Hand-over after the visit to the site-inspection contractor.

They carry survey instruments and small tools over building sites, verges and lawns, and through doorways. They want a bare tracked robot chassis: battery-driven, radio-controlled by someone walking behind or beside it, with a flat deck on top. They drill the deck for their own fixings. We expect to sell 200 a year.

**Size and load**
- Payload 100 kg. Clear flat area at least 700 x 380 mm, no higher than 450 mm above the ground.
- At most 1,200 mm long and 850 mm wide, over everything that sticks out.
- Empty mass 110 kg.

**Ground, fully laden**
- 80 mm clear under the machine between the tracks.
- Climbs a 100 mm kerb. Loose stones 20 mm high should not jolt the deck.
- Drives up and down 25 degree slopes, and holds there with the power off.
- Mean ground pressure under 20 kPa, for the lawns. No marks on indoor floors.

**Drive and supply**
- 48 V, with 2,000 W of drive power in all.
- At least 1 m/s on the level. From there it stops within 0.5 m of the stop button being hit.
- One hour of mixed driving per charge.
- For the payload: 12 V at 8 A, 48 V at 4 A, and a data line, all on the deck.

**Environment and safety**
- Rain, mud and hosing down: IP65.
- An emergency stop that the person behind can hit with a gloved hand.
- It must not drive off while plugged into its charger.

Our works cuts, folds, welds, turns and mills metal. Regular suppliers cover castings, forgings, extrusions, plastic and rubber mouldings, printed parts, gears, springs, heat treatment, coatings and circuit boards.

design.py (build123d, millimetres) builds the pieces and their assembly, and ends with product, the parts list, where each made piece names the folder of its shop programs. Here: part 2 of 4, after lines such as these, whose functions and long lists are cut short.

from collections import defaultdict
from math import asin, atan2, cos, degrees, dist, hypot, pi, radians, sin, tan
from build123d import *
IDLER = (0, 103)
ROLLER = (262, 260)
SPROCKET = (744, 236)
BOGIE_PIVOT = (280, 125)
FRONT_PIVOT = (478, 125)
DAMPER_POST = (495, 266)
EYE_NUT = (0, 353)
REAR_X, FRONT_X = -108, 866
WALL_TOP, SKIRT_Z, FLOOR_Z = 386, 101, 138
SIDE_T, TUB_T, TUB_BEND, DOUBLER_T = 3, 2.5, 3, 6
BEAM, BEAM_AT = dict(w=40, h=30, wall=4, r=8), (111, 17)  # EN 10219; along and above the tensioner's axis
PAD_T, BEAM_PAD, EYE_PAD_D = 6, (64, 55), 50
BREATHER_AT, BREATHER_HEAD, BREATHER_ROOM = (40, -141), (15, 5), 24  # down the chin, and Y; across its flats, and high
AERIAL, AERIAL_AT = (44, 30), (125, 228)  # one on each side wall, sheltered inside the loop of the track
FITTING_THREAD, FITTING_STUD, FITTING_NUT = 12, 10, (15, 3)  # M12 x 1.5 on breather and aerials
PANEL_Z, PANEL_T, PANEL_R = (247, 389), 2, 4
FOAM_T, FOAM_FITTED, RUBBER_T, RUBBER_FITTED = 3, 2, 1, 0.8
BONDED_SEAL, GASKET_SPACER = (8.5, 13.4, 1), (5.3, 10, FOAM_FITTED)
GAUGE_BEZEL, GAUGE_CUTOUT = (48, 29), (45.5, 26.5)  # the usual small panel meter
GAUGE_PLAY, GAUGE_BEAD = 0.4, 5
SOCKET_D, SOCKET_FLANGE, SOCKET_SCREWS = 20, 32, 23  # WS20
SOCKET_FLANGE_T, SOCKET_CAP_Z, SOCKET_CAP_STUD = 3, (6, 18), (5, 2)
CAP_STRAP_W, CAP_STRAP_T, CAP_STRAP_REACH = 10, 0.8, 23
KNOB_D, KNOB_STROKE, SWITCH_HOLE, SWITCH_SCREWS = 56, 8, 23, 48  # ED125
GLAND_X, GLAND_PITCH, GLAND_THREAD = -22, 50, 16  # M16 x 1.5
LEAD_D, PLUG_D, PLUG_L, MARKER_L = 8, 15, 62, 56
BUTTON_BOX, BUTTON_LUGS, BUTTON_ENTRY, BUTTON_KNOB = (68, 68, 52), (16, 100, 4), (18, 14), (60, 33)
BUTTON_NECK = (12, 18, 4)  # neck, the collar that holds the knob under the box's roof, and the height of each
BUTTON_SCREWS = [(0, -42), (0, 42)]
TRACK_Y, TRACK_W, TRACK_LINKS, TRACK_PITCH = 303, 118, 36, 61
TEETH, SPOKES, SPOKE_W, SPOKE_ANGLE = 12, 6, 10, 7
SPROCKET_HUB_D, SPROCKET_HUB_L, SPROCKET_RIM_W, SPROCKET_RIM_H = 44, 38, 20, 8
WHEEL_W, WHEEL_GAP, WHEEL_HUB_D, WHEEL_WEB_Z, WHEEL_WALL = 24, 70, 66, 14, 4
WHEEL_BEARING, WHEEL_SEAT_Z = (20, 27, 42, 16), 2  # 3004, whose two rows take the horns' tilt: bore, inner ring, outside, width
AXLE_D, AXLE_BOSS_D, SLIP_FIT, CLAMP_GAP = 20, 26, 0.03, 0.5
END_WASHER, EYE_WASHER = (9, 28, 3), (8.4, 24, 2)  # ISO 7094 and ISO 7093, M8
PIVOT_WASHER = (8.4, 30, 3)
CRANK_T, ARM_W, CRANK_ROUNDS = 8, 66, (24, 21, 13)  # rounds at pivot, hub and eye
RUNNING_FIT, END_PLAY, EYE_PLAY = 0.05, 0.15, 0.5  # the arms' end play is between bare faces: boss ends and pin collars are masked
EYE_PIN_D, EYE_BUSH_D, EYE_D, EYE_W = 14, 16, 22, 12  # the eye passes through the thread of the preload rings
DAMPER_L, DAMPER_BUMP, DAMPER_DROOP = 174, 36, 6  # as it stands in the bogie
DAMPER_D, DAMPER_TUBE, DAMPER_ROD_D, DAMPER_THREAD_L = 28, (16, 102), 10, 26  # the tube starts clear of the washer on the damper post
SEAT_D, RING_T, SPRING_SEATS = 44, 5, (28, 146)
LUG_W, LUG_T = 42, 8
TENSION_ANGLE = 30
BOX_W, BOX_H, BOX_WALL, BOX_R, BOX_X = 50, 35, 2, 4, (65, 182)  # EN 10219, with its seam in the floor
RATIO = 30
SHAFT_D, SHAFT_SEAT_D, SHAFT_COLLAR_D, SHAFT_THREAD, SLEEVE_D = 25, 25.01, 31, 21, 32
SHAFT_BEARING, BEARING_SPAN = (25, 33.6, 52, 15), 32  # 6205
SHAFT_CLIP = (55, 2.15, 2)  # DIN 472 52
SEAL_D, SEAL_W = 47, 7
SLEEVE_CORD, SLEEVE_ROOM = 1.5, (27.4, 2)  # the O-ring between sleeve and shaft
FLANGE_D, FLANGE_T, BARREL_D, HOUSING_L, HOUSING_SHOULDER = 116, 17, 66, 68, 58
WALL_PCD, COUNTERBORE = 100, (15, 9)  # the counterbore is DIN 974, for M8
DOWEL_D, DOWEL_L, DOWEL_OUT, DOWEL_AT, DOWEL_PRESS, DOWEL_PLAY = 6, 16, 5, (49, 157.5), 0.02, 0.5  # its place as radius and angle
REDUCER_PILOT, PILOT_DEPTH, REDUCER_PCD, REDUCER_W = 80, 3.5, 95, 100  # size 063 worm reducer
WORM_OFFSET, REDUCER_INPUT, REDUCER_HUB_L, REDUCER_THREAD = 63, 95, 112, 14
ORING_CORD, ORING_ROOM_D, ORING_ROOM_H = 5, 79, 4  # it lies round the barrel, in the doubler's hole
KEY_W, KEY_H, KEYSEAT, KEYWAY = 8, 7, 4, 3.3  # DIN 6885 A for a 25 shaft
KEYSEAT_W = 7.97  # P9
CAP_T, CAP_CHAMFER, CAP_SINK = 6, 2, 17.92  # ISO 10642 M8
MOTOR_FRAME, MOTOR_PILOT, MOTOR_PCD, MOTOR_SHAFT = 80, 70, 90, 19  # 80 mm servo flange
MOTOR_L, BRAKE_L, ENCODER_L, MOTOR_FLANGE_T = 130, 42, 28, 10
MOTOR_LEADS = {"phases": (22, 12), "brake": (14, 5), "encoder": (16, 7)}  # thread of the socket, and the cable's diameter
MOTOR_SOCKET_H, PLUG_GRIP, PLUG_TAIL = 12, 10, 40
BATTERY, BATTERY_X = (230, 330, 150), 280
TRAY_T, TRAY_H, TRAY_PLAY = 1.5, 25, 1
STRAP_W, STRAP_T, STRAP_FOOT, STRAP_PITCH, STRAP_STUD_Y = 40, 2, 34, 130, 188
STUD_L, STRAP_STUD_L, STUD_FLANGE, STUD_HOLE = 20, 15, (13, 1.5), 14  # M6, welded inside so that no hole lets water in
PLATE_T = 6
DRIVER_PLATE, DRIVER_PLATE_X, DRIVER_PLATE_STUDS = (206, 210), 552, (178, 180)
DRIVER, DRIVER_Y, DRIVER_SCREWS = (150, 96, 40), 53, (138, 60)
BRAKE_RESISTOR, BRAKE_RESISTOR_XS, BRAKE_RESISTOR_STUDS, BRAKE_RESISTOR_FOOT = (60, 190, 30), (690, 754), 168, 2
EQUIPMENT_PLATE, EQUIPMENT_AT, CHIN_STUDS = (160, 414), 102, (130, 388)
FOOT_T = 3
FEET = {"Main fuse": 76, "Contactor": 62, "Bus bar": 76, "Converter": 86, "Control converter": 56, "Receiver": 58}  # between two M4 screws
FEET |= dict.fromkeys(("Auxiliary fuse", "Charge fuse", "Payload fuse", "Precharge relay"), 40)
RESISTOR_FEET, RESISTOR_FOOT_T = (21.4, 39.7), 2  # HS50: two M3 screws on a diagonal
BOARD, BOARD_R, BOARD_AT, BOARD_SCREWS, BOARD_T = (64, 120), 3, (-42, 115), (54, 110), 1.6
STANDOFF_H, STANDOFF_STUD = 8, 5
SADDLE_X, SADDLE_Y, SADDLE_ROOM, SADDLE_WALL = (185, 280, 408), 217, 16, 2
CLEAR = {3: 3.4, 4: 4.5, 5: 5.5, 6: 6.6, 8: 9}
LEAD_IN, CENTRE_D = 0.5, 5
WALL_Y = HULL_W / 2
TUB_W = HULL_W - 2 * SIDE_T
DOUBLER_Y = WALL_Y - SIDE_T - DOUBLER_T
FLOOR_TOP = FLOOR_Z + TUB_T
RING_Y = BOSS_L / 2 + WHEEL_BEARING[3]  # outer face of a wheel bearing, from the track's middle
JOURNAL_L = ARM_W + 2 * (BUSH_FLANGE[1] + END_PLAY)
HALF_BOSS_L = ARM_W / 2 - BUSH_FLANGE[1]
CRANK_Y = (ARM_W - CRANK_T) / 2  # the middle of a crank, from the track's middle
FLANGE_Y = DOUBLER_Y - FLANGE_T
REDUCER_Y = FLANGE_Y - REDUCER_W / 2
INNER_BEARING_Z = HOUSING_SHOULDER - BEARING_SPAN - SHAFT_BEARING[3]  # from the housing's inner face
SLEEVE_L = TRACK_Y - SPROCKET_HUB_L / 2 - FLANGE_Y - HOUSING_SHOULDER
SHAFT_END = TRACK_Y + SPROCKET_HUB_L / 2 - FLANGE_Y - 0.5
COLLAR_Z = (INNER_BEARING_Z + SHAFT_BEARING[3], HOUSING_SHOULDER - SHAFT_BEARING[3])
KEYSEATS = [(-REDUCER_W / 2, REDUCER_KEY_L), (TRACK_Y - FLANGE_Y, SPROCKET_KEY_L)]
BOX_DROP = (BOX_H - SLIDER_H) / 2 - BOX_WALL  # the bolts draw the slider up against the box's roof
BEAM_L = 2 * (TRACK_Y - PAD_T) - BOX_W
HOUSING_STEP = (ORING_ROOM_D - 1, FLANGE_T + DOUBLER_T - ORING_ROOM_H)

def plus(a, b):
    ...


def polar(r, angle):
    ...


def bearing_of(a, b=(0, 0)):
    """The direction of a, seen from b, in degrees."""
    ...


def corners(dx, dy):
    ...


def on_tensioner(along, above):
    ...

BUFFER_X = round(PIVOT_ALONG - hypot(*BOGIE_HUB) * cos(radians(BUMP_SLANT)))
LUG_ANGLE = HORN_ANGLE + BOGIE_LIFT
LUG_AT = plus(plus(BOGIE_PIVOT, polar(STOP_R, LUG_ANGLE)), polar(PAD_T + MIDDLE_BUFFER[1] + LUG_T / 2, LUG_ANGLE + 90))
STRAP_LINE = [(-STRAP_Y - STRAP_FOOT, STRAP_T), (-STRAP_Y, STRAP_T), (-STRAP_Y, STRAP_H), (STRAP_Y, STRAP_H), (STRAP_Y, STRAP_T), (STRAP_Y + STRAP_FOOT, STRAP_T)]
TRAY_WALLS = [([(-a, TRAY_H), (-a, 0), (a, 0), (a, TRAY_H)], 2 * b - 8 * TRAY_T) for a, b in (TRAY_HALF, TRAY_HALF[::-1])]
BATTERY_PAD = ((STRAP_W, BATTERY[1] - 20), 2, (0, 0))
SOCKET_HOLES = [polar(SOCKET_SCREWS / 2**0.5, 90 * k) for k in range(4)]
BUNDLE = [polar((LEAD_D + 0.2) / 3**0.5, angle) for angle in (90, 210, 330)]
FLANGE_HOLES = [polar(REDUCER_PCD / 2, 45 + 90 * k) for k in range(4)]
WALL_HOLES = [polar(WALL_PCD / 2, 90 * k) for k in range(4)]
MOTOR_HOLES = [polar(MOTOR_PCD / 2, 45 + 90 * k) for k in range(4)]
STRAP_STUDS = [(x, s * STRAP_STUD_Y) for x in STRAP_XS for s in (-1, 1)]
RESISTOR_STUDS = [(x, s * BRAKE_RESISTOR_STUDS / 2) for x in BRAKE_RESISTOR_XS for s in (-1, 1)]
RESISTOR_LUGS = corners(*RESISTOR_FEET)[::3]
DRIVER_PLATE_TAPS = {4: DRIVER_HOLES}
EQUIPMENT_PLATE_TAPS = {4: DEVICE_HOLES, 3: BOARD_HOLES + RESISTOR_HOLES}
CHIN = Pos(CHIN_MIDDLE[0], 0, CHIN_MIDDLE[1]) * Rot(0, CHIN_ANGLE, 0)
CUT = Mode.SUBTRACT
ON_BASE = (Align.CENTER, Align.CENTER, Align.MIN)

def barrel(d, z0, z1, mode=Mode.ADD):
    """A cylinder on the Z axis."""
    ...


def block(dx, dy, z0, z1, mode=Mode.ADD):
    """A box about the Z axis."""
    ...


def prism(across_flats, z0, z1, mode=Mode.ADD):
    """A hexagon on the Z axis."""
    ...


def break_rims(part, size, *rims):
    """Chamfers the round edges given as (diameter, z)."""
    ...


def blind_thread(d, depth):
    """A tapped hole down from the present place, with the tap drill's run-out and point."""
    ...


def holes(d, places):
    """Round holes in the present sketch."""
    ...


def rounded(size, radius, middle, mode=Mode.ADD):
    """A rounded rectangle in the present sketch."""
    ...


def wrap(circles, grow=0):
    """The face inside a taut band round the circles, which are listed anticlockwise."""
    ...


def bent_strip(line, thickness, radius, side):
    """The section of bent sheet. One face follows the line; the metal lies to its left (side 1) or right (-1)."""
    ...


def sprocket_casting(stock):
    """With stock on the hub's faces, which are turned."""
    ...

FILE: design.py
def keyway(d, width, depth, z0, z1):
    with Locations(((d / 2 + depth) / 2, 0)):
        block(d / 2 + depth, width, z0, z1, CUT)


def make_sprocket():
    half = SPROCKET_HUB_L / 2
    with BuildPart() as part:
        add(sprocket_casting(0))
        barrel(SHAFT_D, -half, half, CUT)
        break_rims(part, LEAD_IN, (SHAFT_D, -half), (SHAFT_D, half))
        keyway(SHAFT_D, KEY_W, KEYWAY, -half, half)
    return part.part


# ---------------------------------------------------------------- drive


def make_bearing_housing():
    """z runs outward from the face that the reducer bears on."""
    with BuildPart() as part:
        barrel(FLANGE_D, 0, FLANGE_T)
        barrel(HOUSING_STEP[0], FLANGE_T, HOUSING_STEP[1])  # presses the O-ring on the wall
        barrel(BARREL_D, FLANGE_T, HOUSING_L)
        barrel(REDUCER_PILOT, 0, PILOT_DEPTH, CUT)
        barrel(SHAFT_BEARING[2], 0, HOUSING_SHOULDER, CUT)
        barrel(SEAL_D, 0, HOUSING_L, CUT)
        barrel(SHAFT_CLIP[0], INNER_BEARING_Z - SHAFT_CLIP[1], INNER_BEARING_Z, CUT)
        break_rims(part, 1, (BARREL_D, HOUSING_L), (SEAL_D, HOUSING_L), (FLANGE_D, 0))
        break_rims(part, LEAD_IN, (REDUCER_PILOT, 0), (SHAFT_BEARING[2], PILOT_DEPTH))
        with Locations(*FLANGE_HOLES):  # screws into the reducer
            barrel(CLEAR[8], 0, FLANGE_T, CUT)
            barrel(COUNTERBORE[0], FLANGE_T - COUNTERBORE[1], FLANGE_T, CUT)
        with Locations(*WALL_HOLES):  # threads for the screws through the wall
            barrel(8, 0, FLANGE_T, CUT)
        with Locations(polar(*DOWEL_AT)):
            barrel(DOWEL_D - DOWEL_PRESS, 0, FLANGE_T, CUT)
    return part.part


def make_drive_shaft():
    """Same origin as the housing. The bearing seats are k6; the ends slide in sprocket and reducer."""
    slim = SHAFT_D - SLIP_FIT
    with BuildPart() as part:
        barrel(slim, -REDUCER_W, SHAFT_END)
        barrel(SHAFT_SEAT_D, INNER_BEARING_Z, HOUSING_SHOULDER)
        barrel(SHAFT_COLLAR_D, *COLLAR_Z)
        break_rims(part, 1, (slim, -REDUCER_W), (slim, SHAFT_END))
        with Locations((0, 0, SHAFT_END)):
            blind_thread(8, SHAFT_THREAD)
        with Locations((0, 0, -REDUCER_W)):
            Cone(CENTRE_D / 2, 0, CENTRE_D / 2, align=ON_BASE, mode=CUT)
        with BuildSketch(Plane.YZ.offset(SHAFT_D / 2 - KEYSEAT)):
            for z, length in KEYSEATS:
                with Locations((0, z)):
                    SlotOverall(length, KEYSEAT_W, rotation=90)
        extrude(amount=KEY_H, mode=CUT)
    return part.part


def key(width, height, length):
    """Along z, standing on x = 0."""
    with BuildPart() as part:
        with BuildSketch(Plane.YZ):
            SlotOverall(length, width, rotation=90)
        extrude(amount=height)
    return part.part


def make_seal_sleeve():
    """The lip seal runs on it; an O-ring in its inner end shuts the way along the shaft."""
    with BuildPart() as part:
        barrel(SLEEVE_D, 0, SLEEVE_L)
        barrel(SHAFT_D, 0, SLEEVE_L, CUT)
        barrel(SLEEVE_ROOM[0], 0, SLEEVE_ROOM[1], CUT)
        break_rims(part, LEAD_IN, (SLEEVE_D, 0), (SLEEVE_D, SLEEVE_L), (SHAFT_D, SLEEVE_L))
        break_rims(part, LEAD_IN / 2, (SLEEVE_ROOM[0], 0))
    return part.part


def make_shaft_seal():
    with BuildPart() as part:
        with BuildSketch(Plane.XZ):
            r, lip = SEAL_D / 2 + 0.1, SLEEVE_D / 2 - 0.2
            Polygon((r, 0), (r, SEAL_W), (lip + 1, SEAL_W), (lip + 1, 4), (lip, 2), (lip + 1, 1), (lip + 2.5, 1), (lip + 2.5, SEAL_W - 1.5), (r - 2, SEAL_W - 1.5), (r - 2, 0), align=None)
        revolve(axis=Axis.Z)
    return part.part


def make_shaft_cap():
    with BuildPart() as part:
        barrel(SPROCKET_HUB_D, 0, CAP_T)
        break_rims(part, CAP_CHAMFER, (SPROCKET_HUB_D, CAP_T))
        with Locations((0, 0, CAP_T)):
            CounterSinkHole(CLEAR[8] / 2, CAP_SINK / 2, counter_sink_angle=90)
    return part.part


def o_ring(bore, cord):
    with BuildPart() as part:
        Torus((bore + cord) / 2, cord / 2)
    return part.part


# The reducer's z is its output; the worm lies above it, and the motor points to the rear.
WORM_AXIS = Pos(-REDUCER_INPUT, WORM_OFFSET) * Rot(0, 90, 0)


def make_reducer_case():
    half = REDUCER_W / 2
    with BuildPart() as part:
        with BuildSketch():
            with Locations((0, 15)):
                RectangleRounded(144, 174, 14)
        extrude(amount=half - 6, both=True)
        with Locations(*((0, 15, z) for z in range(-30, 31, 12))):
            with Locations((0, 87), (0, -87)):
                block(150, 12, -3, 3, CUT)  # cooling ribs
        barrel(110, -half, half)
        barrel(REDUCER_PILOT - RUNNING_FIT, -half - 3, half + 3)
        with Locations(WORM_AXIS):
            block(MOTOR_FRAME, MOTOR_FRAME, 0, 12)
            barrel(MOTOR_PILOT + 4, 12, 30)
            barrel(MOTOR_PILOT, 0, 3.5, CUT)
            barrel(35 + RUNNING_FIT, 0, REDUCER_INPUT + 62, CUT)
            barrel(47 + RUNNING_FIT, 32 - RUNNING_FIT, 46 + RUNNING_FIT, CUT)
            with Locations(*MOTOR_HOLES):
                barrel(6, 0, 12, CUT)
        barrel(108, -20, 20, CUT)
        barrel(40 + RUNNING_FIT, -half - 3, half + 3, CUT)
        for z0, z1 in ((-half, REDUCER_THREAD - half), (half - REDUCER_THREAD, half)):
            with Locations(*FLANGE_HOLES):
                barrel(8, z0, z1, CUT)
    return part.part


def make_worm_wheel():
    half = REDUCER_HUB_L / 2
    with BuildPart() as part:
        barrel(40, -half, half)
        barrel(100, -15, 15)
        barrel(60, RUNNING_FIT - 20, 20 - RUNNING_FIT)  # its bearings
        barrel(SHAFT_D, -half, half, CUT)
        break_rims(part, LEAD_IN, (SHAFT_D, -half), (SHAFT_D, half))
        keyway(SHAFT_D, KEY_W, KEYWAY, -half, half)
    return part.part


def make_worm():
    """z runs in from the motor's face."""
    with BuildPart() as part:
        barrel(35, 5, 55)
        barrel(47, 32, 46)  # its thrust bearing
        barrel(25, 55, REDUCER_INPUT + 45)
        barrel(35, REDUCER_INPUT + 45, REDUCER_INPUT + 61.9)
        barrel(MOTOR_SHAFT, 5, 45, CUT)
        keyway(MOTOR_SHAFT, 6, 2.8, 5, 45)
    return part.part


MOTOR_SOCKETS = {"phases": 22 - MOTOR_L, "brake": -MOTOR_L - BRAKE_L / 2, "encoder": -MOTOR_L - BRAKE_L - ENCODER_L / 2}
SOCKET_TOP = MOTOR_FRAME / 2 + MOTOR_SOCKET_H


def motor_can(z0, z1, lead):
    """A length of the motor's eight-sided case, with a round socket on top."""
    with BuildSketch(Plane.XY.offset(z0)) as outline:
        RegularPolygon(MOTOR_FRAME / 2 - 1.5, 8, major_radius=False, rotation=22.5)
    extrude(outline.sketch, z1 - z0)
    with Locations(Pos(0, 0, MOTOR_SOCKETS[lead]) * Rot(-90, 0, 0)):
        barrel(MOTOR_LEADS[lead][0], 30, SOCKET_TOP)


def plug_outlet(lead):
    return (PLUG_TAIL, 0, MOTOR_LEADS[lead][0] / 2 + 5)


def motor_plug(lead):
    """An angled plug on the end of its socket; the cable leaves along x."""
    socket, wire = MOTOR_LEADS[lead]
    height = plug_outlet(lead)[2]
    with BuildPart() as part:
        barrel(socket + 6, -PLUG_GRIP, 3)
        barrel(socket, 3, height + socket / 2)
        break_rims(part, 1.5, (socket, height + socket / 2))
        with Locations(Pos(0, 0, height) * Rot(0, 90, 0)):
            barrel(wire + 6, 0, PLUG_TAIL)
        barrel(socket, -PLUG_GRIP, 0, CUT)
    return part.part


def make_motor_stator():
    with BuildPart() as part:
        motor_can(-MOTOR_L, -MOTOR_FLANGE_T, "phases")
        block(MOTOR_FRAME, MOTOR_FRAME, -MOTOR_FLANGE_T, 0)
        barrel(MOTOR_PILOT - RUNNING_FIT, 0, 3)
        barrel(45, 15 - MOTOR_L, -20, CUT)
        barrel(20 + RUNNING_FIT, -MOTOR_L, 3, CUT)
        with Locations(*MOTOR_HOLES):
            barrel(CLEAR[6], -MOTOR_FLANGE_T, 0, CUT)
    return part.part


def make_motor_rotor():
    """With its key, the brake's disc and the encoder's."""
    with BuildPart() as part:
        barrel(MOTOR_SHAFT - SLIP_FIT, 3, 38)
        barrel(20, -MOTOR_L, 3)
        barrel(44, 15.1 - MOTOR_L, -20.1)
        barrel(12, -MOTOR_L - BRAKE_L - 12, -MOTOR_L)
        barrel(56, -MOTOR_L - 14, -MOTOR_L - 9)
        barrel(36, -MOTOR_L - BRAKE_L - 12, -MOTOR_L - BRAKE_L - 10)
        with Locations((MOTOR_SHAFT / 2 - 3.5, 0, 22)):
            add(key(6, 6, 25))
    return part.part


def make_motor_brake():
    with BuildPart() as part:
        motor_can(-MOTOR_L - BRAKE_L, -MOTOR_L, "brake")
        barrel(58, -MOTOR_L - 14.2, -MOTOR_L - 8.8, CUT)
        barrel(22, -MOTOR_L - BRAKE_L, -MOTOR_L, CUT)
    return part.part


def make_motor_encoder():
    face = -MOTOR_L - BRAKE_L
    with BuildPart() as part:
        motor_can(face - ENCODER_L, face, "encoder")
        barrel(50, face - 16, face, CUT)
    return part.part


# ---------------------------------------------------------------- battery and electrics


def make_battery_tray():
    """A pan with open corners."""
    with BuildPart() as part:
        for plane, (line, width) in zip((Plane.XZ, Plane.YZ), TRAY_WALLS):
            extrude(plane * bent_strip(line, TRAY_T, TRAY_T, 1), width / 2, both=True)
    return part.part


def make_battery_strap():
    with BuildPart() as part:
        extrude(Plane.YZ * bent_strip(STRAP_LINE, STRAP_T, STRAP_T, -1), STRAP_W / 2, both=True)
        with Locations((0, -STRAP_STUD_Y), (0, STRAP_STUD_Y)):
            barrel(STUD_HOLE, 0, STRAP_T, CUT)
    return part.part


def make_battery_pad():
    with BuildPart() as part:
        with BuildSketch():
            rounded(*BATTERY_PAD)
        extrude(amount=FOAM_T)
    return part.part


BATTERY_PORTS = {"plus": -110, "charge": -60, "minus": 40}
BATTERY_PORT_Z = 125


def make_battery():
    with BuildPart() as part:
        block(*BATTERY[:2], 0, BATTERY[2])
        fillet(part.edges().filter_by(Axis.Z), 8)
        with Locations(*((-BATTERY[0] / 2, y, BATTERY_PORT_Z) for y in BATTERY_PORTS.values())):
            Box(24, 20, 16)
    return part.part


def tapped_base(size, studs, taps, windows=()):
    with BuildPart() as part:
        with BuildSketch():
            RectangleRounded(*size, 6)
            holes(STUD_HOLE, corners(*studs))
            for d, places in taps.items():
                holes(d, places)
            for d, place in windows:
                holes(d, [place])
        extrude(amount=PLATE_T)
    return part.part


def make_driver_plate():
    return tapped_base(DRIVER_PLATE, DRIVER_PLATE_STUDS, DRIVER_PLATE_TAPS)


def make_equipment_plate():
    return tapped_base(EQUIPMENT_PLATE, CHIN_STUDS, EQUIPMENT_PLATE_TAPS, [(BREATHER_ROOM, plus(BREATHER_AT, (-EQUIPMENT_AT, 0)))])


DRIVER_PORTS = {"plus": (-48, -28), "minus": (-48, -10), "bus": (-48, 26), "phases": (48, 0), "brake": (24, 0), "encoder": (0, 0), "resistor": (48, -24)}
PORT_H = 10


def make_driver():
    with BuildPart() as part:
        block(*DRIVER[:2], 0, FOOT_T)
        block(DRIVER[0] - 24, DRIVER[1], FOOT_T, DRIVER[2])
        with Locations(*((x, s * 42, 0) for x in range(-30, 60, 10) for s in (-1, 1))):
            block(5, 12, 10, DRIVER[2], CUT)  # cooling ribs
        with Locations(*DRIVER_PORTS.values()):
            block(16, 15, DRIVER[2], DRIVER[2] + PORT_H)
        with Locations(*corners(*DRIVER_SCREWS)):
            barrel(CLEAR[4], 0, FOOT_T, CUT)
    return part.part


BRAKE_RESISTOR_PORTS, BRAKE_RESISTOR_PORT_Z = {"power": (0, 55), "thermal switch": (0, 0)}, BRAKE_RESISTOR[2] + 6


def make_brake_resistor():
    width, length, height = BRAKE_RESISTOR
    with BuildPart() as part:
        block(width, length, 0, BRAKE_RESISTOR_FOOT)
        block(width, BRAKE_RESISTOR_STUDS - 28, 0, height)
        with Locations(*((x, 0) for x in (-22, -12, 12, 22))):
            block(4, length, height - 3, height, CUT)  # cooling ribs
        with Locations(*BRAKE_RESISTOR_PORTS.values()):
            block(14, 14, height, BRAKE_RESISTOR_PORT_Z)
        with Locations((0, -BRAKE_RESISTOR_STUDS / 2), (0, BRAKE_RESISTOR_STUDS / 2)):
            barrel(STUD_HOLE, 0, BRAKE_RESISTOR_FOOT, CUT)
    return part.part


TERMINALS = {  # along each device, and the height of their ends
    "Main fuse": ((-18, 18), 30),
    "Contactor": ((-11, 11), 68),
    "Bus bar": ((-24, -8, 8, 24), 28),
    "Converter": ((-27, -9, 9, 27), 38),  # minus and plus in, then two two-pole sockets: 48 V looped through, and 12 V
    "Control converter": ((-14, 0, 14), 24),  # plus and minus in, then a two-pole socket out
    "Auxiliary fuse": ((-9, 9), 26),
    "Charge fuse": ((-9, 9), 26),
    "Payload fuse": ((-9, 9), 26),
    "Precharge resistor": ((-33, 33), 14),
    "Precharge relay": ((-9, 0, 9), 34),  # its contact, then a two-pole socket for the coil
    "Receiver": ((-17, -6, 14), 22),  # two aerials, then supply and pulses
}


def foot_and_terminals(name, width, terminal_d):
    span, (places, height) = FEET[name], TERMINALS[name]
    block(width, span + 10, 0, FOOT_T)
    with Locations((0, -span / 2), (0, span / 2)):
        barrel(CLEAR[4], 0, FOOT_T, CUT)
    with Locations(*((0, y) for y in places)):
        barrel(terminal_d, FOOT_T, height)


def make_main_fuse():
    with BuildPart() as part:
        foot_and_terminals("Main fuse", 28, 10)
        block(28, 60, FOOT_T, 16)
        block(12, 18, 16, 25)
        block(10, 36, 19, 20)
    return part.part


def make_contactor():
    with BuildPart() as part:
        foot_and_terminals("Contactor", 44, 11)
        barrel(46, FOOT_T, 56)
        block(30, 3, 56, 68)
        with Locations((-26, 0)):
            block(12, 14, 10, 24)  # coil socket
    return part.part


def make_bus_bar():
    with BuildPart() as part:
        foot_and_terminals("Bus bar", 22, 10)
        block(22, 64, FOOT_T, 16)
    return part.part


def make_converter():
    with BuildPart() as part:
        foot_and_terminals("Converter", 74, 10)
        block(74, 72, FOOT_T, 30)
        with Locations(*((x, 0) for x in (-28, -20, -12, 12, 20, 28))):
            block(4, 72, 22, 30, CUT)
    return part.part


def make_control_converter():
    with BuildPart() as part:
        foot_and_terminals("Control converter", 26, 9)
        block(26, 44, FOOT_T, 17)
    return part.part


def make_precharge_relay():
    with BuildPart() as part:
        foot_and_terminals("Precharge relay", 26, 7)
        block(26, 28, FOOT_T, 28)
    return part.part


def blade_fuse(name):
    with BuildPart() as part:
        foot_and_terminals(name, 18, 7)
        block(18, 28, FOOT_T, 16)
        block(5, 9, 16, 26)
    return part.part


def make_precharge_resistor():
    places, height = TERMINALS["Precharge resistor"]
    with BuildPart() as part:
        block(14, 49, 0, 15)
        block(3, places[1] - places[0], 6, 9)
        with Locations(*((0, y) for y in places)):
            barrel(4, 6, height)
        with Locations(*RESISTOR_LUGS):
            block(8, 8, 0, RESISTOR_FOOT_T)
            barrel(3.2, 0, RESISTOR_FOOT_T, CUT)
    return part.part


def make_receiver():
    with BuildPart() as part:
        foot_and_terminals("Receiver", 33, 8)
        block(33, 47, FOOT_T, 16)
    return part.part


def make_control_board():
    with BuildPart() as part:
        with BuildSketch():
            RectangleRounded(*BOARD, BOARD_R)
            holes(3.2, corners(*BOARD_SCREWS))
        extrude(amount=BOARD_T)
    return part.part


def make_standoff():
    with BuildPart() as part:
        prism(5.5, 0, STANDOFF_H)
        barrel(3, -STANDOFF_STUD, 0)
        barrel(3, STANDOFF_H - 6, STANDOFF_H, CUT)
    return part.part


# The panel's devices stand on its outer face, z pointing out.
SWITCH_BODY, SWITCH_DEPTH, SWITCH_TERMINAL = ((64, 50), 5, (0, 0)), 72, 16
SEALED_PANEL = PANEL_T + RUBBER_FITTED
SWITCH_CONTACT, PLUNGER_CORD, PLUNGER_SEAL_Z = (0, -16, -SWITCH_DEPTH - 8), 2, 16
SWITCH_HOLES = [(s * SWITCH_SCREWS / 2, 0) for s in (-1, 1)]


def make_stop_switch():
    with BuildPart() as part:
        with BuildSketch(Plane.XY.offset(-SWITCH_DEPTH)):
            rounded(*SWITCH_BODY)
        extrude(amount=SWITCH_DEPTH - SEALED_PANEL)
        barrel(SWITCH_HOLE - 1, -SEALED_PANEL, 24)
        with Locations((-SWITCH_TERMINAL, 0), (SWITCH_TERMINAL, 0)):
            barrel(14, -SWITCH_DEPTH - 12, -SWITCH_DEPTH)
        with Locations(SWITCH_CONTACT[:2]):
            block(10, 8, SWITCH_CONTACT[2], -SWITCH_DEPTH)
        barrel(10 + RUNNING_FIT, -20, 24, CUT)
        barrel(10 + 1.65 * PLUNGER_CORD, PLUNGER_SEAL_Z - 0.7 * PLUNGER_CORD, PLUNGER_SEAL_Z + 0.7 * PLUNGER_CORD, CUT)
        barrel(16, -20 - KNOB_STROKE - 4, -20, CUT)
        with Locations(*SWITCH_HOLES):
            barrel(5, -14, -SEALED_PANEL, CUT)
    return part.part


def make_switch_seal():
    with BuildPart() as part:
        with BuildSketch():
            rounded(*SWITCH_BODY)
            holes(SWITCH_HOLE, [(0, 0)])
            holes(CLEAR[5], SWITCH_HOLES)
        extrude(amount=RUBBER_T)
    return part.part


def make_stop_knob():
    r = KNOB_D / 2
    with BuildPart() as part:
        with BuildSketch(Plane.XZ) as section:
            Polygon((0, -24), (7.5, -24), (7.5, -20), (5, -20), (5, 25 + KNOB_STROKE), (11.2, 25 + KNOB_STROKE), (11.2, 13), (13.5, 13), (14.5, 37), (r, 40), (r, 53), (r - 10, 60), (0, 61), align=None)
            fillet([v for v in section.sketch_local.vertices() if v.X > r - 11], 3)
        revolve(axis=Axis.Z)
    return part.part


def make_button_box():
    """Of the stop post, with two lugs and a cable entry in its base."""
    (width, depth, height), (lug_w, lug_l, lug_t), (entry_d, entry_l) = BUTTON_BOX, BUTTON_LUGS, BUTTON_ENTRY
    with BuildPart() as part:
        block(width, depth, 0, height)
        fillet(part.edges().filter_by(Axis.Z), 6)
        block(lug_w, lug_l, 0, lug_t)
        barrel(entry_d, -entry_l, 0)
        with Locations(*BUTTON_SCREWS):
            barrel(CLEAR[5], 0, lug_t, CUT)
        neck_d, collar_d, step_h = BUTTON_NECK
        barrel(neck_d + RUNNING_FIT, height - step_h, height, CUT)
        barrel(collar_d + RUNNING_FIT, height - 2 * step_h - 1, height - step_h, CUT)
    return part.part


def make_button_knob():
    d, height = BUTTON_KNOB
    neck_d, collar_d, step_h = BUTTON_NECK
    with BuildPart() as part:
        barrel(collar_d, -2 * step_h, -step_h)
        barrel(neck_d, -step_h, 0)
        barrel(26, 0, 14)
        barrel(d, 14, height)
        fillet(part.edges().sort_by(Axis.Z)[-1], 6)
    return part.part


def make_gauge():
    w, h = (size - GAUGE_PLAY for size in GAUGE_CUTOUT)
    with BuildPart() as part:
        block(*GAUGE_BEZEL, 0, 2.5)
        chamfer(part.faces().sort_by(Axis.Z)[-1].edges(), 1)
        block(GAUGE_BEZEL[0] - 12, GAUGE_BEZEL[1] - 10, 1.5, 2.5, CUT)
        block(w, h, -18, 0)
        for s in (-1, 1):  # two latches
            with BuildSketch(Plane.XZ):
                Polygon(*[(s * (w / 2 - 0.5), -PANEL_T), (s * (w / 2 + 0.8), -PANEL_T), (s * (w / 2 - 0.5), -14)][::-s], align=None)
            extrude(amount=4, both=True)
            with Locations((s * (w / 2 - 1.7), 0)):
                block(1.4, 10, -15, 0, CUT)
        block(10, 6, -24, -18)
    return part.part


def make_gauge_seal():
    """A bead of sealant behind the panel, all round the gauge and over its latches."""
    case = make_gauge()
    with BuildPart() as part:
        with BuildSketch(Plane.XY.offset(-PANEL_T)):
            RectangleRounded(*(size + 2 * GAUGE_BEAD for size in GAUGE_CUTOUT), GAUGE_BEAD)
            Rectangle(*(size - GAUGE_PLAY for size in GAUGE_CUTOUT), mode=CUT)
        extrude(amount=-GAUGE_BEAD)
        add(case, mode=CUT)
    return part.part


def socket_flange():
    with BuildSketch() as face:
        RectangleRounded(SOCKET_FLANGE, SOCKET_FLANGE, 4, rotation=45)
        holes(CLEAR[3], SOCKET_HOLES)
    return face.sketch


def make_socket_seal():
    with BuildPart() as part:
        extrude(socket_flange(), RUBBER_T)
        barrel(SOCKET_D, 0, RUBBER_T, CUT)
    return part.part


def make_charging_socket():
    """Plus, minus, and two pilot contacts that the charger's plug bridges."""
    with BuildPart() as part:
        extrude(socket_flange(), SOCKET_FLANGE_T)
        barrel(SOCKET_D, -18, 14)
        barrel(SOCKET_D - 4, 10, 14, CUT)
        with PolarLocations(4, 4):
            barrel(2.5, 0, 10, CUT)  # the contacts are sunk, since the battery keeps them live
    return part.part


def make_socket_cap():
    height, (stud_d, stud_h) = SOCKET_CAP_Z[1] - SOCKET_CAP_Z[0], SOCKET_CAP_STUD
    with BuildPart() as part:
        barrel(SOCKET_D + 4, 0, height)
        break_rims(part, 1.5, (SOCKET_D + 4, height))
        barrel(SOCKET_D, 0, 8, CUT)
        barrel(stud_d, height, height + stud_h)
        barrel(stud_d + 2, height + stud_h / 2, height + stud_h)  # it turns in the strap's eye, under this head
        with PolarLocations(SOCKET_D / 2 + 2.5, 12):
            barrel(2.4, 1, 10, CUT)
    return part.part


def make_cap_strap():
    """Arches from the flange's top screw over to the cap, which it keeps from getting lost. Same origin as the socket."""
    screw, foot, top = SOCKET_HOLES[1], SOCKET_FLANGE_T, SOCKET_CAP_Z[1] + CAP_STRAP_T
    line = [(screw[1] - PAN_HEADS[3][0] / 2, foot), (CAP_STRAP_REACH, foot), (CAP_STRAP_REACH, top), (0, top)]
    with BuildPart() as part:
        extrude(Plane.YZ * bent_strip(line, CAP_STRAP_T, 2.5, 1), CAP_STRAP_W / 2, both=True)
        barrel(CAP_STRAP_W, top - CAP_STRAP_T, top)
        barrel(SOCKET_CAP_STUD[0] + 0.2, top - CAP_STRAP_T, top, CUT)
        with Locations(screw):
            barrel(CLEAR[3], foot, foot + CAP_STRAP_T, CUT)
    return part.part


def make_gland():
    with BuildPart() as part:
        barrel(GLAND_THREAD, -8, 0)
        prism(19, 0, 3.5)
        barrel(15.2, 3.5, 5.5)
        prism(18.4, 5.5, 19)
        with Locations((0, 0, 19)):
            Cone(9.2, 7, 6, align=ON_BASE)
        barrel(LEAD_D + 0.2, -8, 25, CUT)
    return part.part


def flat_nut(d, across_flats, height):
    with BuildPart() as part:
        prism(across_flats, 0, height)
        barrel(d, 0, height, CUT)
    return part.part

def make_breather():
    """Its membrane lets air pass and keeps water out, so that warming and cooling don't pump through the gaskets."""
    across_flats, height = BREATHER_HEAD
    with BuildPart() as part:
        barrel(FITTING_THREAD, -FITTING_STUD, 0)
        prism(across_flats, 0, height / 2)
        barrel(across_flats - 1, height / 2, height)
        fillet(part.edges().sort_by(Axis.Z)[-1], 2)
        barrel(6, -FITTING_STUD, 0, CUT)
    return part.part


def make_aerial():
    with BuildPart() as part:
        barrel(AERIAL[0], 0, AERIAL[1])
        fillet(part.edges().sort_by(Axis.Z)[-1], 8)
        barrel(FITTING_THREAD, -FITTING_STUD, 0)
    return part.part


def make_wire_saddle():
    outside = SADDLE_ROOM + 2 * SADDLE_WALL
    with BuildPart() as part:
        block(20, 24, 0, SADDLE_WALL)
        with BuildSketch(Plane.YZ):
            with Locations((0, outside / 2)):
                RectangleRounded(outside, outside, 1 + SADDLE_WALL)
                RectangleRounded(SADDLE_ROOM, SADDLE_ROOM, 1, mode=CUT)
        extrude(amount=2.5, both=True)
    return part.part


def make_cable_tie():
    """Drawn tight round three leads."""
    with BuildPart() as part:
        with BuildSketch():
            leads = [(p, LEAD_D / 2 + 0.1) for p in BUNDLE]
            add(wrap(leads, 1.2))
            with Locations((0, BUNDLE[0][1] + LEAD_D / 2 + 2.5)):
                Rectangle(7, 5)
            add(wrap(leads), mode=CUT)
        extrude(amount=2.4, both=True)
    return part.part


def make_marker_sleeve():
    """Shrunk on three leads."""
    with BuildPart() as part:
        with BuildSketch():
            leads = [(p, LEAD_D / 2 + 0.1) for p in BUNDLE]
            add(wrap(leads, 0.8))
            add(wrap(leads), mode=CUT)
        extrude(amount=MARKER_L / 2, both=True)
    return part.part


def deck_plug(contacts):
    """Each lead's plug has its own number of sunk contacts, so that none fits another's mate."""
    with BuildPart() as part:
        Cone(LEAD_D / 2 + 1, PLUG_D / 2 - 1, 16, align=ON_BASE)
        barrel(PLUG_D, 16, PLUG_L - 12)
        barrel(PLUG_D - 3, PLUG_L - 12, PLUG_L)
        with PolarLocations(3, contacts, start_angle=180 / contacts):
            barrel(2, PLUG_L - 8, PLUG_L, CUT)
        with Locations((PLUG_D / 2 - 1.5, 0)):
            block(2, 2, PLUG_L - 8, PLUG_L, CUT)  # its keyway
    return part.part


def make_eye_nut():
    """A three-cornered eye on an M8 collar."""
    with BuildPart() as part:
        for corner, rounds, mode in ((0, 3, Mode.ADD), (6, 0, CUT)):
            extrude(Plane.XZ * wrap([((0, 13), 9), ((9, 32), 10), ((-9, 32), 10)], -corner), 3, both=True, mode=mode)
        fillet([e for e in part.edges() if abs(abs(e.center().Y) - 3) < 0.01], 2.5)
        barrel(17, 0, 10)
        barrel(8, 0, 16, CUT)  # through into the eye
    return part.part


# ---------------------------------------------------------------- standard parts

CAP_HEADS = {6: (10, 5), 8: (13, 6)}  # ISO 4762: head, key
PAN_HEADS = {3: (5.6, 2.4), 4: (8, 3.1), 5: (9.5, 3.7)}  # ISO 7045: head, height
HEXAGONS = {3: 5.5, 6: 10, 8: 13, 10: 16}


def shank(part, d, length):
    barrel(d, -length, 0)
    break_rims(part, min(0.12 * d, 0.6), (d, -length))


def cap_screw(d, length):
    head, socket = CAP_HEADS[d]
    with BuildPart() as part:
        shank(part, d, length)
        barrel(head, 0, d)
        break_rims(part, d / 12, (head, d))
        prism(socket, 0.45 * d, d, CUT)
    return part.part


def pan_screw(d, length):
    head, height = PAN_HEADS[d]
    with BuildPart() as part:
        barrel(head, 0, height)
        fillet(part.edges().sort_by(Axis.Z)[-1], 0.55 * height)
        shank(part, d, length)
        for dx, dy in ((head / 2, d / 5), (d / 5, head / 2)):
            block(dx, dy, 0.4 * height, height, CUT)
    return part.part


def hex_bolt(d, length):
    with BuildPart() as part:
        shank(part, d, length)
        prism(HEXAGONS[d], 0, {8: 5.3, 10: 6.4}[d])
    return part.part


def countersunk_screw(d, length):
    with BuildPart() as part:
        shank(part, d, length)
        Cone(d / 2, 1.12 * d, 0.62 * d, align=(Align.CENTER, Align.CENTER, Align.MAX))
        prism(5, -3.5, 0, CUT)
    return part.part


def nut(d, height):
    with BuildPart() as part:
        prism(HEXAGONS[d], 0, height)
        barrel(d, 0, height, CUT)
    return part.part


def insert_nut(d, height, overall):
    with BuildPart() as part:
        prism(HEXAGONS[d], 0, height)
        barrel(0.9 * HEXAGONS[d], height, overall)
        barrel(d, 0, overall, CUT)
    return part.part


def set_screw(d, length):
    with BuildPart() as part:
        shank(part, d, length)
        prism(d / 2, -0.4 * d, 0, CUT)
    return part.part


def dowel(d, length):
    with BuildPart() as part:
        barrel(d, 0, length)
        break_rims(part, d / 10, (d, 0), (d, length))
    return part.part


def weld_stud(length):
    with BuildPart() as part:
        barrel(STUD_FLANGE[0], 0, STUD_FLANGE[1])
        barrel(6, 0, length)
        break_rims(part, 0.6, (6, length))
    return part.part


# ---------------------------------------------------------------- layout

PLACES, BODIES = defaultdict(list), defaultdict(list, hull=[])
JOINS, JOINTS, STOPS, LOOPS, COUPLES, FOLLOWERS, SPRINGS, DRIVES, ORDER = ([] for _ in range(9))
UP, DOWN, Y_AXIS = (0, 0, 1), (0, 0, -1), (0, 1, 0)
SIDES = {"right": -1, "left": 1}
MOTOR_PLUGS = {"phases": "Phase plug", "brake": "Brake plug", "encoder": "Encoder plug"}
DECK_PLUGS = ("Payload plug", "Power plug", "Data plug")
FLIP = Rot(180, 0, 0)
DRIVER_PLATE_AT = Pos(DRIVER_PLATE_X, 0, FLOOR_TOP)
STRAP_STUD_PLACES = [Pos(*p, FLOOR_TOP) for p in STRAP_STUDS + RESISTOR_STUDS]
DRIVER_STUD_PLACES = [DRIVER_PLATE_AT * Pos(*p) for p in corners(*DRIVER_PLATE_STUDS)]
CHIN_STUD_PLACES = [CHIN * Pos(*p) for p in corners(*CHIN_STUDS)]


def put(piece, place, body="hull"):
    """Adds a copy of a piece, and gives its name."""
    PLACES[piece].append(place)
    name = f"{piece}-{len(PLACES[piece])}"
    BODIES[body].append(name)
    return name


def step(copies, way=None, travel=None):
    copies = [copies] if isinstance(copies, str) else list(copies)
    return {"put": copies, "from": way, "travel": travel} if way else {"put": copies}


def group(name, steps, way, travel):
    return [{"group": name, "steps": steps}, step("@" + name, way, travel)]


def join(kind, one, *others):
    JOINS.extend([one, other, kind] for other in others)


def point(at, y):
    return (at[0], y, at[1])


def across(at, y, way=-1):
    """A place at (X, Z) whose z points along Y, that way. With -1, its x and y are the robot's X and Z."""
    return Pos(point(at, y)) * Rot(-90 * way, 0, 0)


def flat(at, y, thickness, angle=0):
    """The place of a plate that is drawn in X and Z, with its middle at y."""
    return across(at, y + thickness / 2) * Rot(0, 0, angle)


def tensioner(side):
    return Pos(point(IDLER, side * TRACK_Y)) * Rot(0, -TENSION_ANGLE, 0)


def axis_of(place, local=(0, 0, 1)):
    return tuple(round(v, 5) for v in (place * Pos(local)).position - place.position)


def hinge(name, on, at, y, axis=Y_AXIS, **more):
    JOINTS.append({"name": name, "type": "hinge", "on": on, "moves": name, "at": point(at, y), "axis": axis, **more})


def end_screw(at, y, way, body, washer="End washer"):
    """Washer and screw on the end of a pin or axle."""
    thickness = {"End washer": END_WASHER, "Eye washer": EYE_WASHER, "Pivot washer": PIVOT_WASHER}[washer][2]
    return [step(put(washer, across(at, y, way), body), (0, way, 0), 10), step(put("End screw", across(at, y + way * thickness, way), body), (0, way, 0), 20)]


def weld_hull():
    """MIG welds in a jig, the stainless pins with 309L wire; the covers' threads are cut afterwards, and the hull is coated as one, with journals, thrust faces and threads masked."""
    tub = put("Tub", Pos())
    tray = put("Battery tray", Pos(BATTERY_X, 0, FLOOR_TOP))
    backing = put("Backing frame", Plane.YZ.offset(REAR_X + TUB_T).location)
    floor_studs = [put("Strap stud", at) for at in STRAP_STUD_PLACES] + [put("Plate stud", at) for at in DRIVER_STUD_PLACES]
    chin_studs = [put("Plate stud", at) for at in CHIN_STUD_PLACES]
    tubes = [put("Cross tube", across(at, 0)) for at in (BOGIE_PIVOT, FRONT_PIVOT)]
    beam = put("Idler beam", across(on_tensioner(*BEAM_AT), 0) * Rot(0, 0, TENSION_ANGLE))
    frame = put("Top frame", Pos(0, 0, WALL_TOP))
    join("weld", tub, tray, backing, frame)
    JOINS.extend([stud, tub, "weld"] for stud in floor_studs + chin_studs)
    steps, later, found = [step(tub), step(backing, (1, 0, 0), 20), step(floor_studs, UP, 260), step(chin_studs, axis_of(CHIN), 220), step(tray, UP, 260)], [], {}
    for name, s in SIDES.items():
        out, box_at = (0, s, 0), tensioner(s) * Pos(0, 0, -BOX_DROP)
        plate = put("Side plate", flat((0, 0), s * (WALL_Y - SIDE_T / 2), SIDE_T))
        doubler = put("Wall doubler", flat((0, 0), s * (DOUBLER_Y + DOUBLER_T / 2), DOUBLER_T))
        pins = [put("Pivot pin", across(at, s * WALL_Y, s)) for at in (BOGIE_PIVOT, FRONT_PIVOT)]
        stubs = [put(piece, across(at, s * WALL_Y, s)) for piece, at in (("Roller axle", ROLLER), ("Damper post", DAMPER_POST))]
        lug_at = Pos(point(LUG_AT, s * (TRACK_Y - CRANK_Y))) * Rot(0, -LUG_ANGLE, 0) * Rot(0, 0, 90 - 90 * s) * Pos(0, 0, -LUG_T / 2)
        lug = put("Stop lug", lug_at)
        box = put("Idler box", box_at)
        end = put("End plate", box_at * Pos(BOX_X[1], 0, 0) * Rot(0, 90, 0))
        strike_at = box_at * Pos(BUFFER_X, 0, -BOX_H / 2) * FLIP
        strike = put("Strike pad", strike_at)
        eye_pad = put("Eye pad", across(EYE_NUT, s * TUB_W / 2, -s))
        beam_pad = put("Beam pad", flat(on_tensioner(BEAM_AT[0], (BEAM_PAD[1] - BOX_H) / 2 - BOX_DROP), s * (BEAM_L + PAD_T) / 2, PAD_T, TENSION_ANGLE))
        join("weld", plate, tub, doubler, eye_pad, frame, beam, lug, *tubes, *pins, *stubs)
        join("weld", doubler, lug, *stubs)
        join("weld", box, beam_pad, end, strike)
        join("weld", beam_pad, beam)
        steps += group(f"{name} wall", [step(plate), step([doubler, eye_pad], (0, -s, 0), 20), step(stubs + [lug], out, 70)], out, 40)
        steps += [step(tubes, DOWN, 50)] if name == "right" else []
        later += [step(pins, out, 10)]
        later += group(f"{name} idler box", [step(box), step(end, axis_of(box_at, (1, 0, 0)), 20), step(strike, axis_of(strike_at), 20), step(beam_pad, (0, -s, 0), 20)], out, 60)
        found[name] = dict(box=box, lug_at=lug_at, strike=strike)
    ORDER.extend([*steps, step(beam, (0, -1, 0), 2 * TRACK_Y), *later, step(frame, UP, 20)])
    return found


def fit_through_wall(piece, at, wall):
    """A fitting on its seal, with a nut inside."""
    ORDER.append(step(put(f"{piece} seal", at), axis_of(at), 10))
    ORDER.append(step(put(piece, at * Pos(0, 0, RUBBER_FITTED)), axis_of(at), 15))
    ORDER.append({"put": [put("Fitting nut", at * Pos(0, 0, -wall) * FLIP)], "path": [axis_of(at, (0, 0, -40)), (0, 0, 200)]})


def fit_drive(name, s):
    """Housing, shaft, reducer and motor are screwed together on the bench, lowered into the hull and pushed out through its wall, where a dowel clocks them."""
    body, rotor, out, inward = f"{name} sprocket", f"{name} rotor", (0, s, 0), (0, -s, 0)
    still = across(SPROCKET, s * FLANGE_Y, s)
    turning = still * Rot(0, 0, -s * SPOKE_ANGLE)
    reducer_at = across(SPROCKET, s * REDUCER_Y)
    motor_at = reducer_at * WORM_AXIS
    housing, shaft = put("Bearing housing", still), put("Drive shaft", turning, body)
    bearings = [[put("Shaft bearing inner", turning * Pos(0, 0, z), body), put("Shaft bearing outer", still * Pos(0, 0, z))] for z in (INNER_BEARING_Z, INNER_BEARING_Z + BEARING_SPAN)]
    clip = put("Shaft circlip", still * Pos(0, 0, INNER_BEARING_Z - SHAFT_CLIP[2]))
    seal = put("Shaft seal", still * Pos(0, 0, HOUSING_L - SEAL_W))
    sleeve = put("Seal sleeve", turning * Pos(0, 0, HOUSING_SHOULDER), body)
    sleeve_ring = put("Sleeve O-ring", turning * Pos(0, 0, HOUSING_SHOULDER + SLEEVE_ROOM[1] / 2), body)
    flange_ring = put("Flange O-ring", still * Pos(0, 0, HOUSING_STEP[1] + ORING_ROOM_H / 2))
    keys = [put(piece, turning * Pos(SHAFT_D / 2 - KEYSEAT, 0, z), body) for piece, (z, _) in zip(("Reducer key", "Sprocket key"), KEYSEATS)]
    reducer = [put("Reducer case", reducer_at), put("Worm wheel", turning * Pos(0, 0, -REDUCER_W / 2), body), put("Worm", motor_at, rotor)]
    motor = [put("Motor stator", motor_at), put("Motor rotor", motor_at, rotor), put("Motor brake", motor_at), put("Motor encoder", motor_at)]
    motor_screws = [put("Motor screw", motor_at * Pos(*p, -MOTOR_FLANGE_T) * FLIP) for p in MOTOR_HOLES]
    reducer_screws = [put("Reducer screw", still * Pos(*p, FLANGE_T - COUNTERBORE[1])) for p in FLANGE_HOLES]
    pin = put("Dowel", still * Pos(*polar(*DOWEL_AT), FLANGE_T + DOWEL_OUT - DOWEL_L))
    flange_seals = [put("Bonded seal", across(plus(SPROCKET, p), s * WALL_Y, s)) for p in WALL_HOLES]
    flange_screws = [put("Flange screw", across(plus(SPROCKET, p), s * (WALL_Y + BONDED_SEAL[2]), s)) for p in WALL_HOLES]
    join("press", shaft, *(b[0] for b in bearings), *keys)
    join("press", housing, seal, pin)
    join("snap", clip, housing)
    hinge(body, "hull", SPROCKET, s * TRACK_Y)
    JOINTS.append({"name": rotor, "type": "hinge", "on": "hull", "moves": rotor, "at": tuple(motor_at.position), "axis": (1, 0, 0)})
    COUPLES.append({"follows": rotor, "drive": body, "ratio": RATIO, "between": [reducer[2], reducer[1]], "unit": True})
    DRIVES.append({"joint": body, "by": motor[:2], "rated": 72, "peak": 140, "speed": 600, "brake": True})
    key_way = axis_of(turning, (1, 0, 0))
    spindle = group(f"{name} spindle", [step(shaft), step(bearings[0], inward, 130), step(bearings[1], out, 80)], inward, 120)
    steps = [step(housing), step(pin, out, 20), *spindle, step(clip, inward, 120), step(sleeve_ring, out, 60), step(sleeve, out, 60), step(seal, out, 60)]
    steps += [step(flange_ring, out, 100), step(keys, key_way, 10), step(reducer, inward, 115), step(reducer_screws, out, 25)]
    steps += [step(motor, (-1, 0, 0), 45), step(motor_screws, (-1, 0, 0), 25)]
    ORDER.extend([{"group": f"{name} drive", "steps": steps}, {"put": [f"@{name} drive"], "path": [(0, -s * 118, 0), (0, 0, 240)]}, step(flange_seals, out, 10), step(flange_screws, out, 40)])
    return turning, motor_at


def wheel_pair(name, s, station, piece, at, carrier, turned):
    """Two wheels back to back. Gives the steps that fit the inner and the outer one."""
    steps, (sprocket, track) = [], (f"{part}-{(s + 3) // 2}" for part in ("Sprocket", "Track"))
    for which, way in (("inner", -s), ("outer", s)):
        body, y = f"{name} {station} {which}", s * TRACK_Y + way * WHEEL_GAP / 2
        back = across(at, y, way) * Rot(0, 0, turned)
        seat = back * Pos(0, 0, WHEEL_SEAT_Z)
        disc, insert = put(piece, back, body), put("Wheel insert", back, body)
        rings = [put("Wheel bearing inner", seat, carrier), put("Wheel bearing outer", seat, body)]
        clip = put("Wheel circlip", seat * Pos(0, 0, WHEEL_BEARING[3]), body)
        join("overmould", disc, insert)
        join("press", insert, rings[1])
        join("snap", clip, insert)
        hinge(body, carrier, at, y)
        COUPLES.append({"follows": body, "drive": f"{name} sprocket", "between": [disc, sprocket], "belt": track})
        fit = group(body, [step(insert), step(disc, (0, way, 0), 30), step(rings, (0, way, 0), 25), step(clip, (0, way, 0), 10)], (0, way, 0), 120 if carrier == "hull" else 30)
        if carrier == "hull" and which == "inner":
            fit[-1]["from"] = (0, s, 0)
        else:
            fit += end_screw(at, s * TRACK_Y + way * RING_Y, way, carrier)
        steps.append(fit)
    return steps


def build_arm(body, s, pivot, hub, eye, plate_way, crank_piece, boss_piece, pad_piece=None, pad_at=None):
    """A crank with its boss, axle, stud and pad, welded, reamed, bushed and packed with grease. plate_way: the side of the track's middle on which the crank lies."""
    middle, off = s * TRACK_Y, (0, plate_way, 0)
    plate_y = middle + plate_way * CRANK_Y
    rearward = hub[0] < pivot[0]
    crank_at = Pos(point(pivot, plate_y)) * Rot(0, 0, 180 * rearward) * flat((0, 0), 0, CRANK_T)
    crank = put(crank_piece, crank_at, body)
    boss_l = HALF_BOSS_L if boss_piece == "Bogie boss" else ARM_W
    face = middle + plate_way * ARM_W / 2
    boss = put(boss_piece, across(pivot, face, -plate_way), body)
    wheel_axle = put("Arm axle", across(hub, middle), body)
    stud = put("Damper stud", across(eye, face - plate_way * CRANK_T, -plate_way), body)
    bushes = [put("Bush", across(pivot, face, plate_way), body), put("Bush", across(pivot, face - plate_way * boss_l, -plate_way), body)]
    pads = [put(pad_piece, pad_at, body)] if pad_piece else []
    join("weld", crank, boss, wheel_axle, stud, *pads)
    join("press", boss, *bushes)
    other = (0, -plate_way, 0)
    steps = [step(crank), step([boss, wheel_axle, stud], other, 90), *(step(pad, axis_of(pad_at), 20) for pad in pads), step(bushes[0], off, 15), step(bushes[1], other, 15)]
    for way in (plate_way, -plate_way) if boss_l == ARM_W else (plate_way,):
        steps.append(step(put("Pivot seal", across(pivot, middle + way * (ARM_W + JOURNAL_L) / 4), body), (0, way, 0), 10))
    return pads, steps


def fit_damper(name, s, spring_piece, on, top, to, foot):
    """A coil-over damper from its body's eye at top to its rod's eye at foot. Gives its steps and the copies that end its stroke."""
    y, body, rod = s * TRACK_Y, name, f"{name} rod"
    way = point(polar(1, bearing_of(foot, top)), 0)
    back = tuple(-v for v in way)
    at = Plane(point(top, y), x_dir=Y_AXIS, z_dir=way).location
    rod_at = at * Pos(0, 0, dist(top, foot) - DAMPER_L)
    unit = [put("Damper body", at, body), put("Damper rod", rod_at, rod), put("Damper bumper", rod_at * Pos(0, 0, DAMPER_TUBE[1] + DAMPER_BUMP), rod)]
    unit += [put("Damper bush", flat(eye, y, EYE_W), link) for eye, link in ((top, body), (foot, rod))]
    spring = put(spring_piece, at * Pos(0, 0, SPRING_SEATS[0]), body)
    rings = [put("Preload ring", at * Pos(0, 0, SPRING_SEATS[0] - k * RING_T), body) for k in (1, 2)]  # the second locks the first
    hinge(body, on, top, y)
    JOINTS.append({"name": rod, "type": "slide", "on": body, "moves": rod, "at": point(foot, y), "axis": way})
    LOOPS.append({"between": [rod, to], "at": point(foot, y), "axis": Y_AXIS})
    SPRINGS.append({"copy": spring, "from": [body, tuple((at * Pos(0, 0, SPRING_SEATS[0])).position)], "to": [rod, tuple((rod_at * Pos(0, 0, SPRING_SEATS[1])).position)]})
    return [step(unit), step(spring, back, 170), *(step(copy, back, 45) for copy in rings)], unit


def swing(pivot, eye, anchor, length):
    """How far an arm turns until its damper has that length."""
    a, b = dist(pivot, eye), dist(pivot, anchor)
    corner = lambda c: 90 - degrees(asin((a * a + b * b - c * c) / (2 * a * b)))
    return round(corner(dist(eye, anchor)) - corner(length), 2)
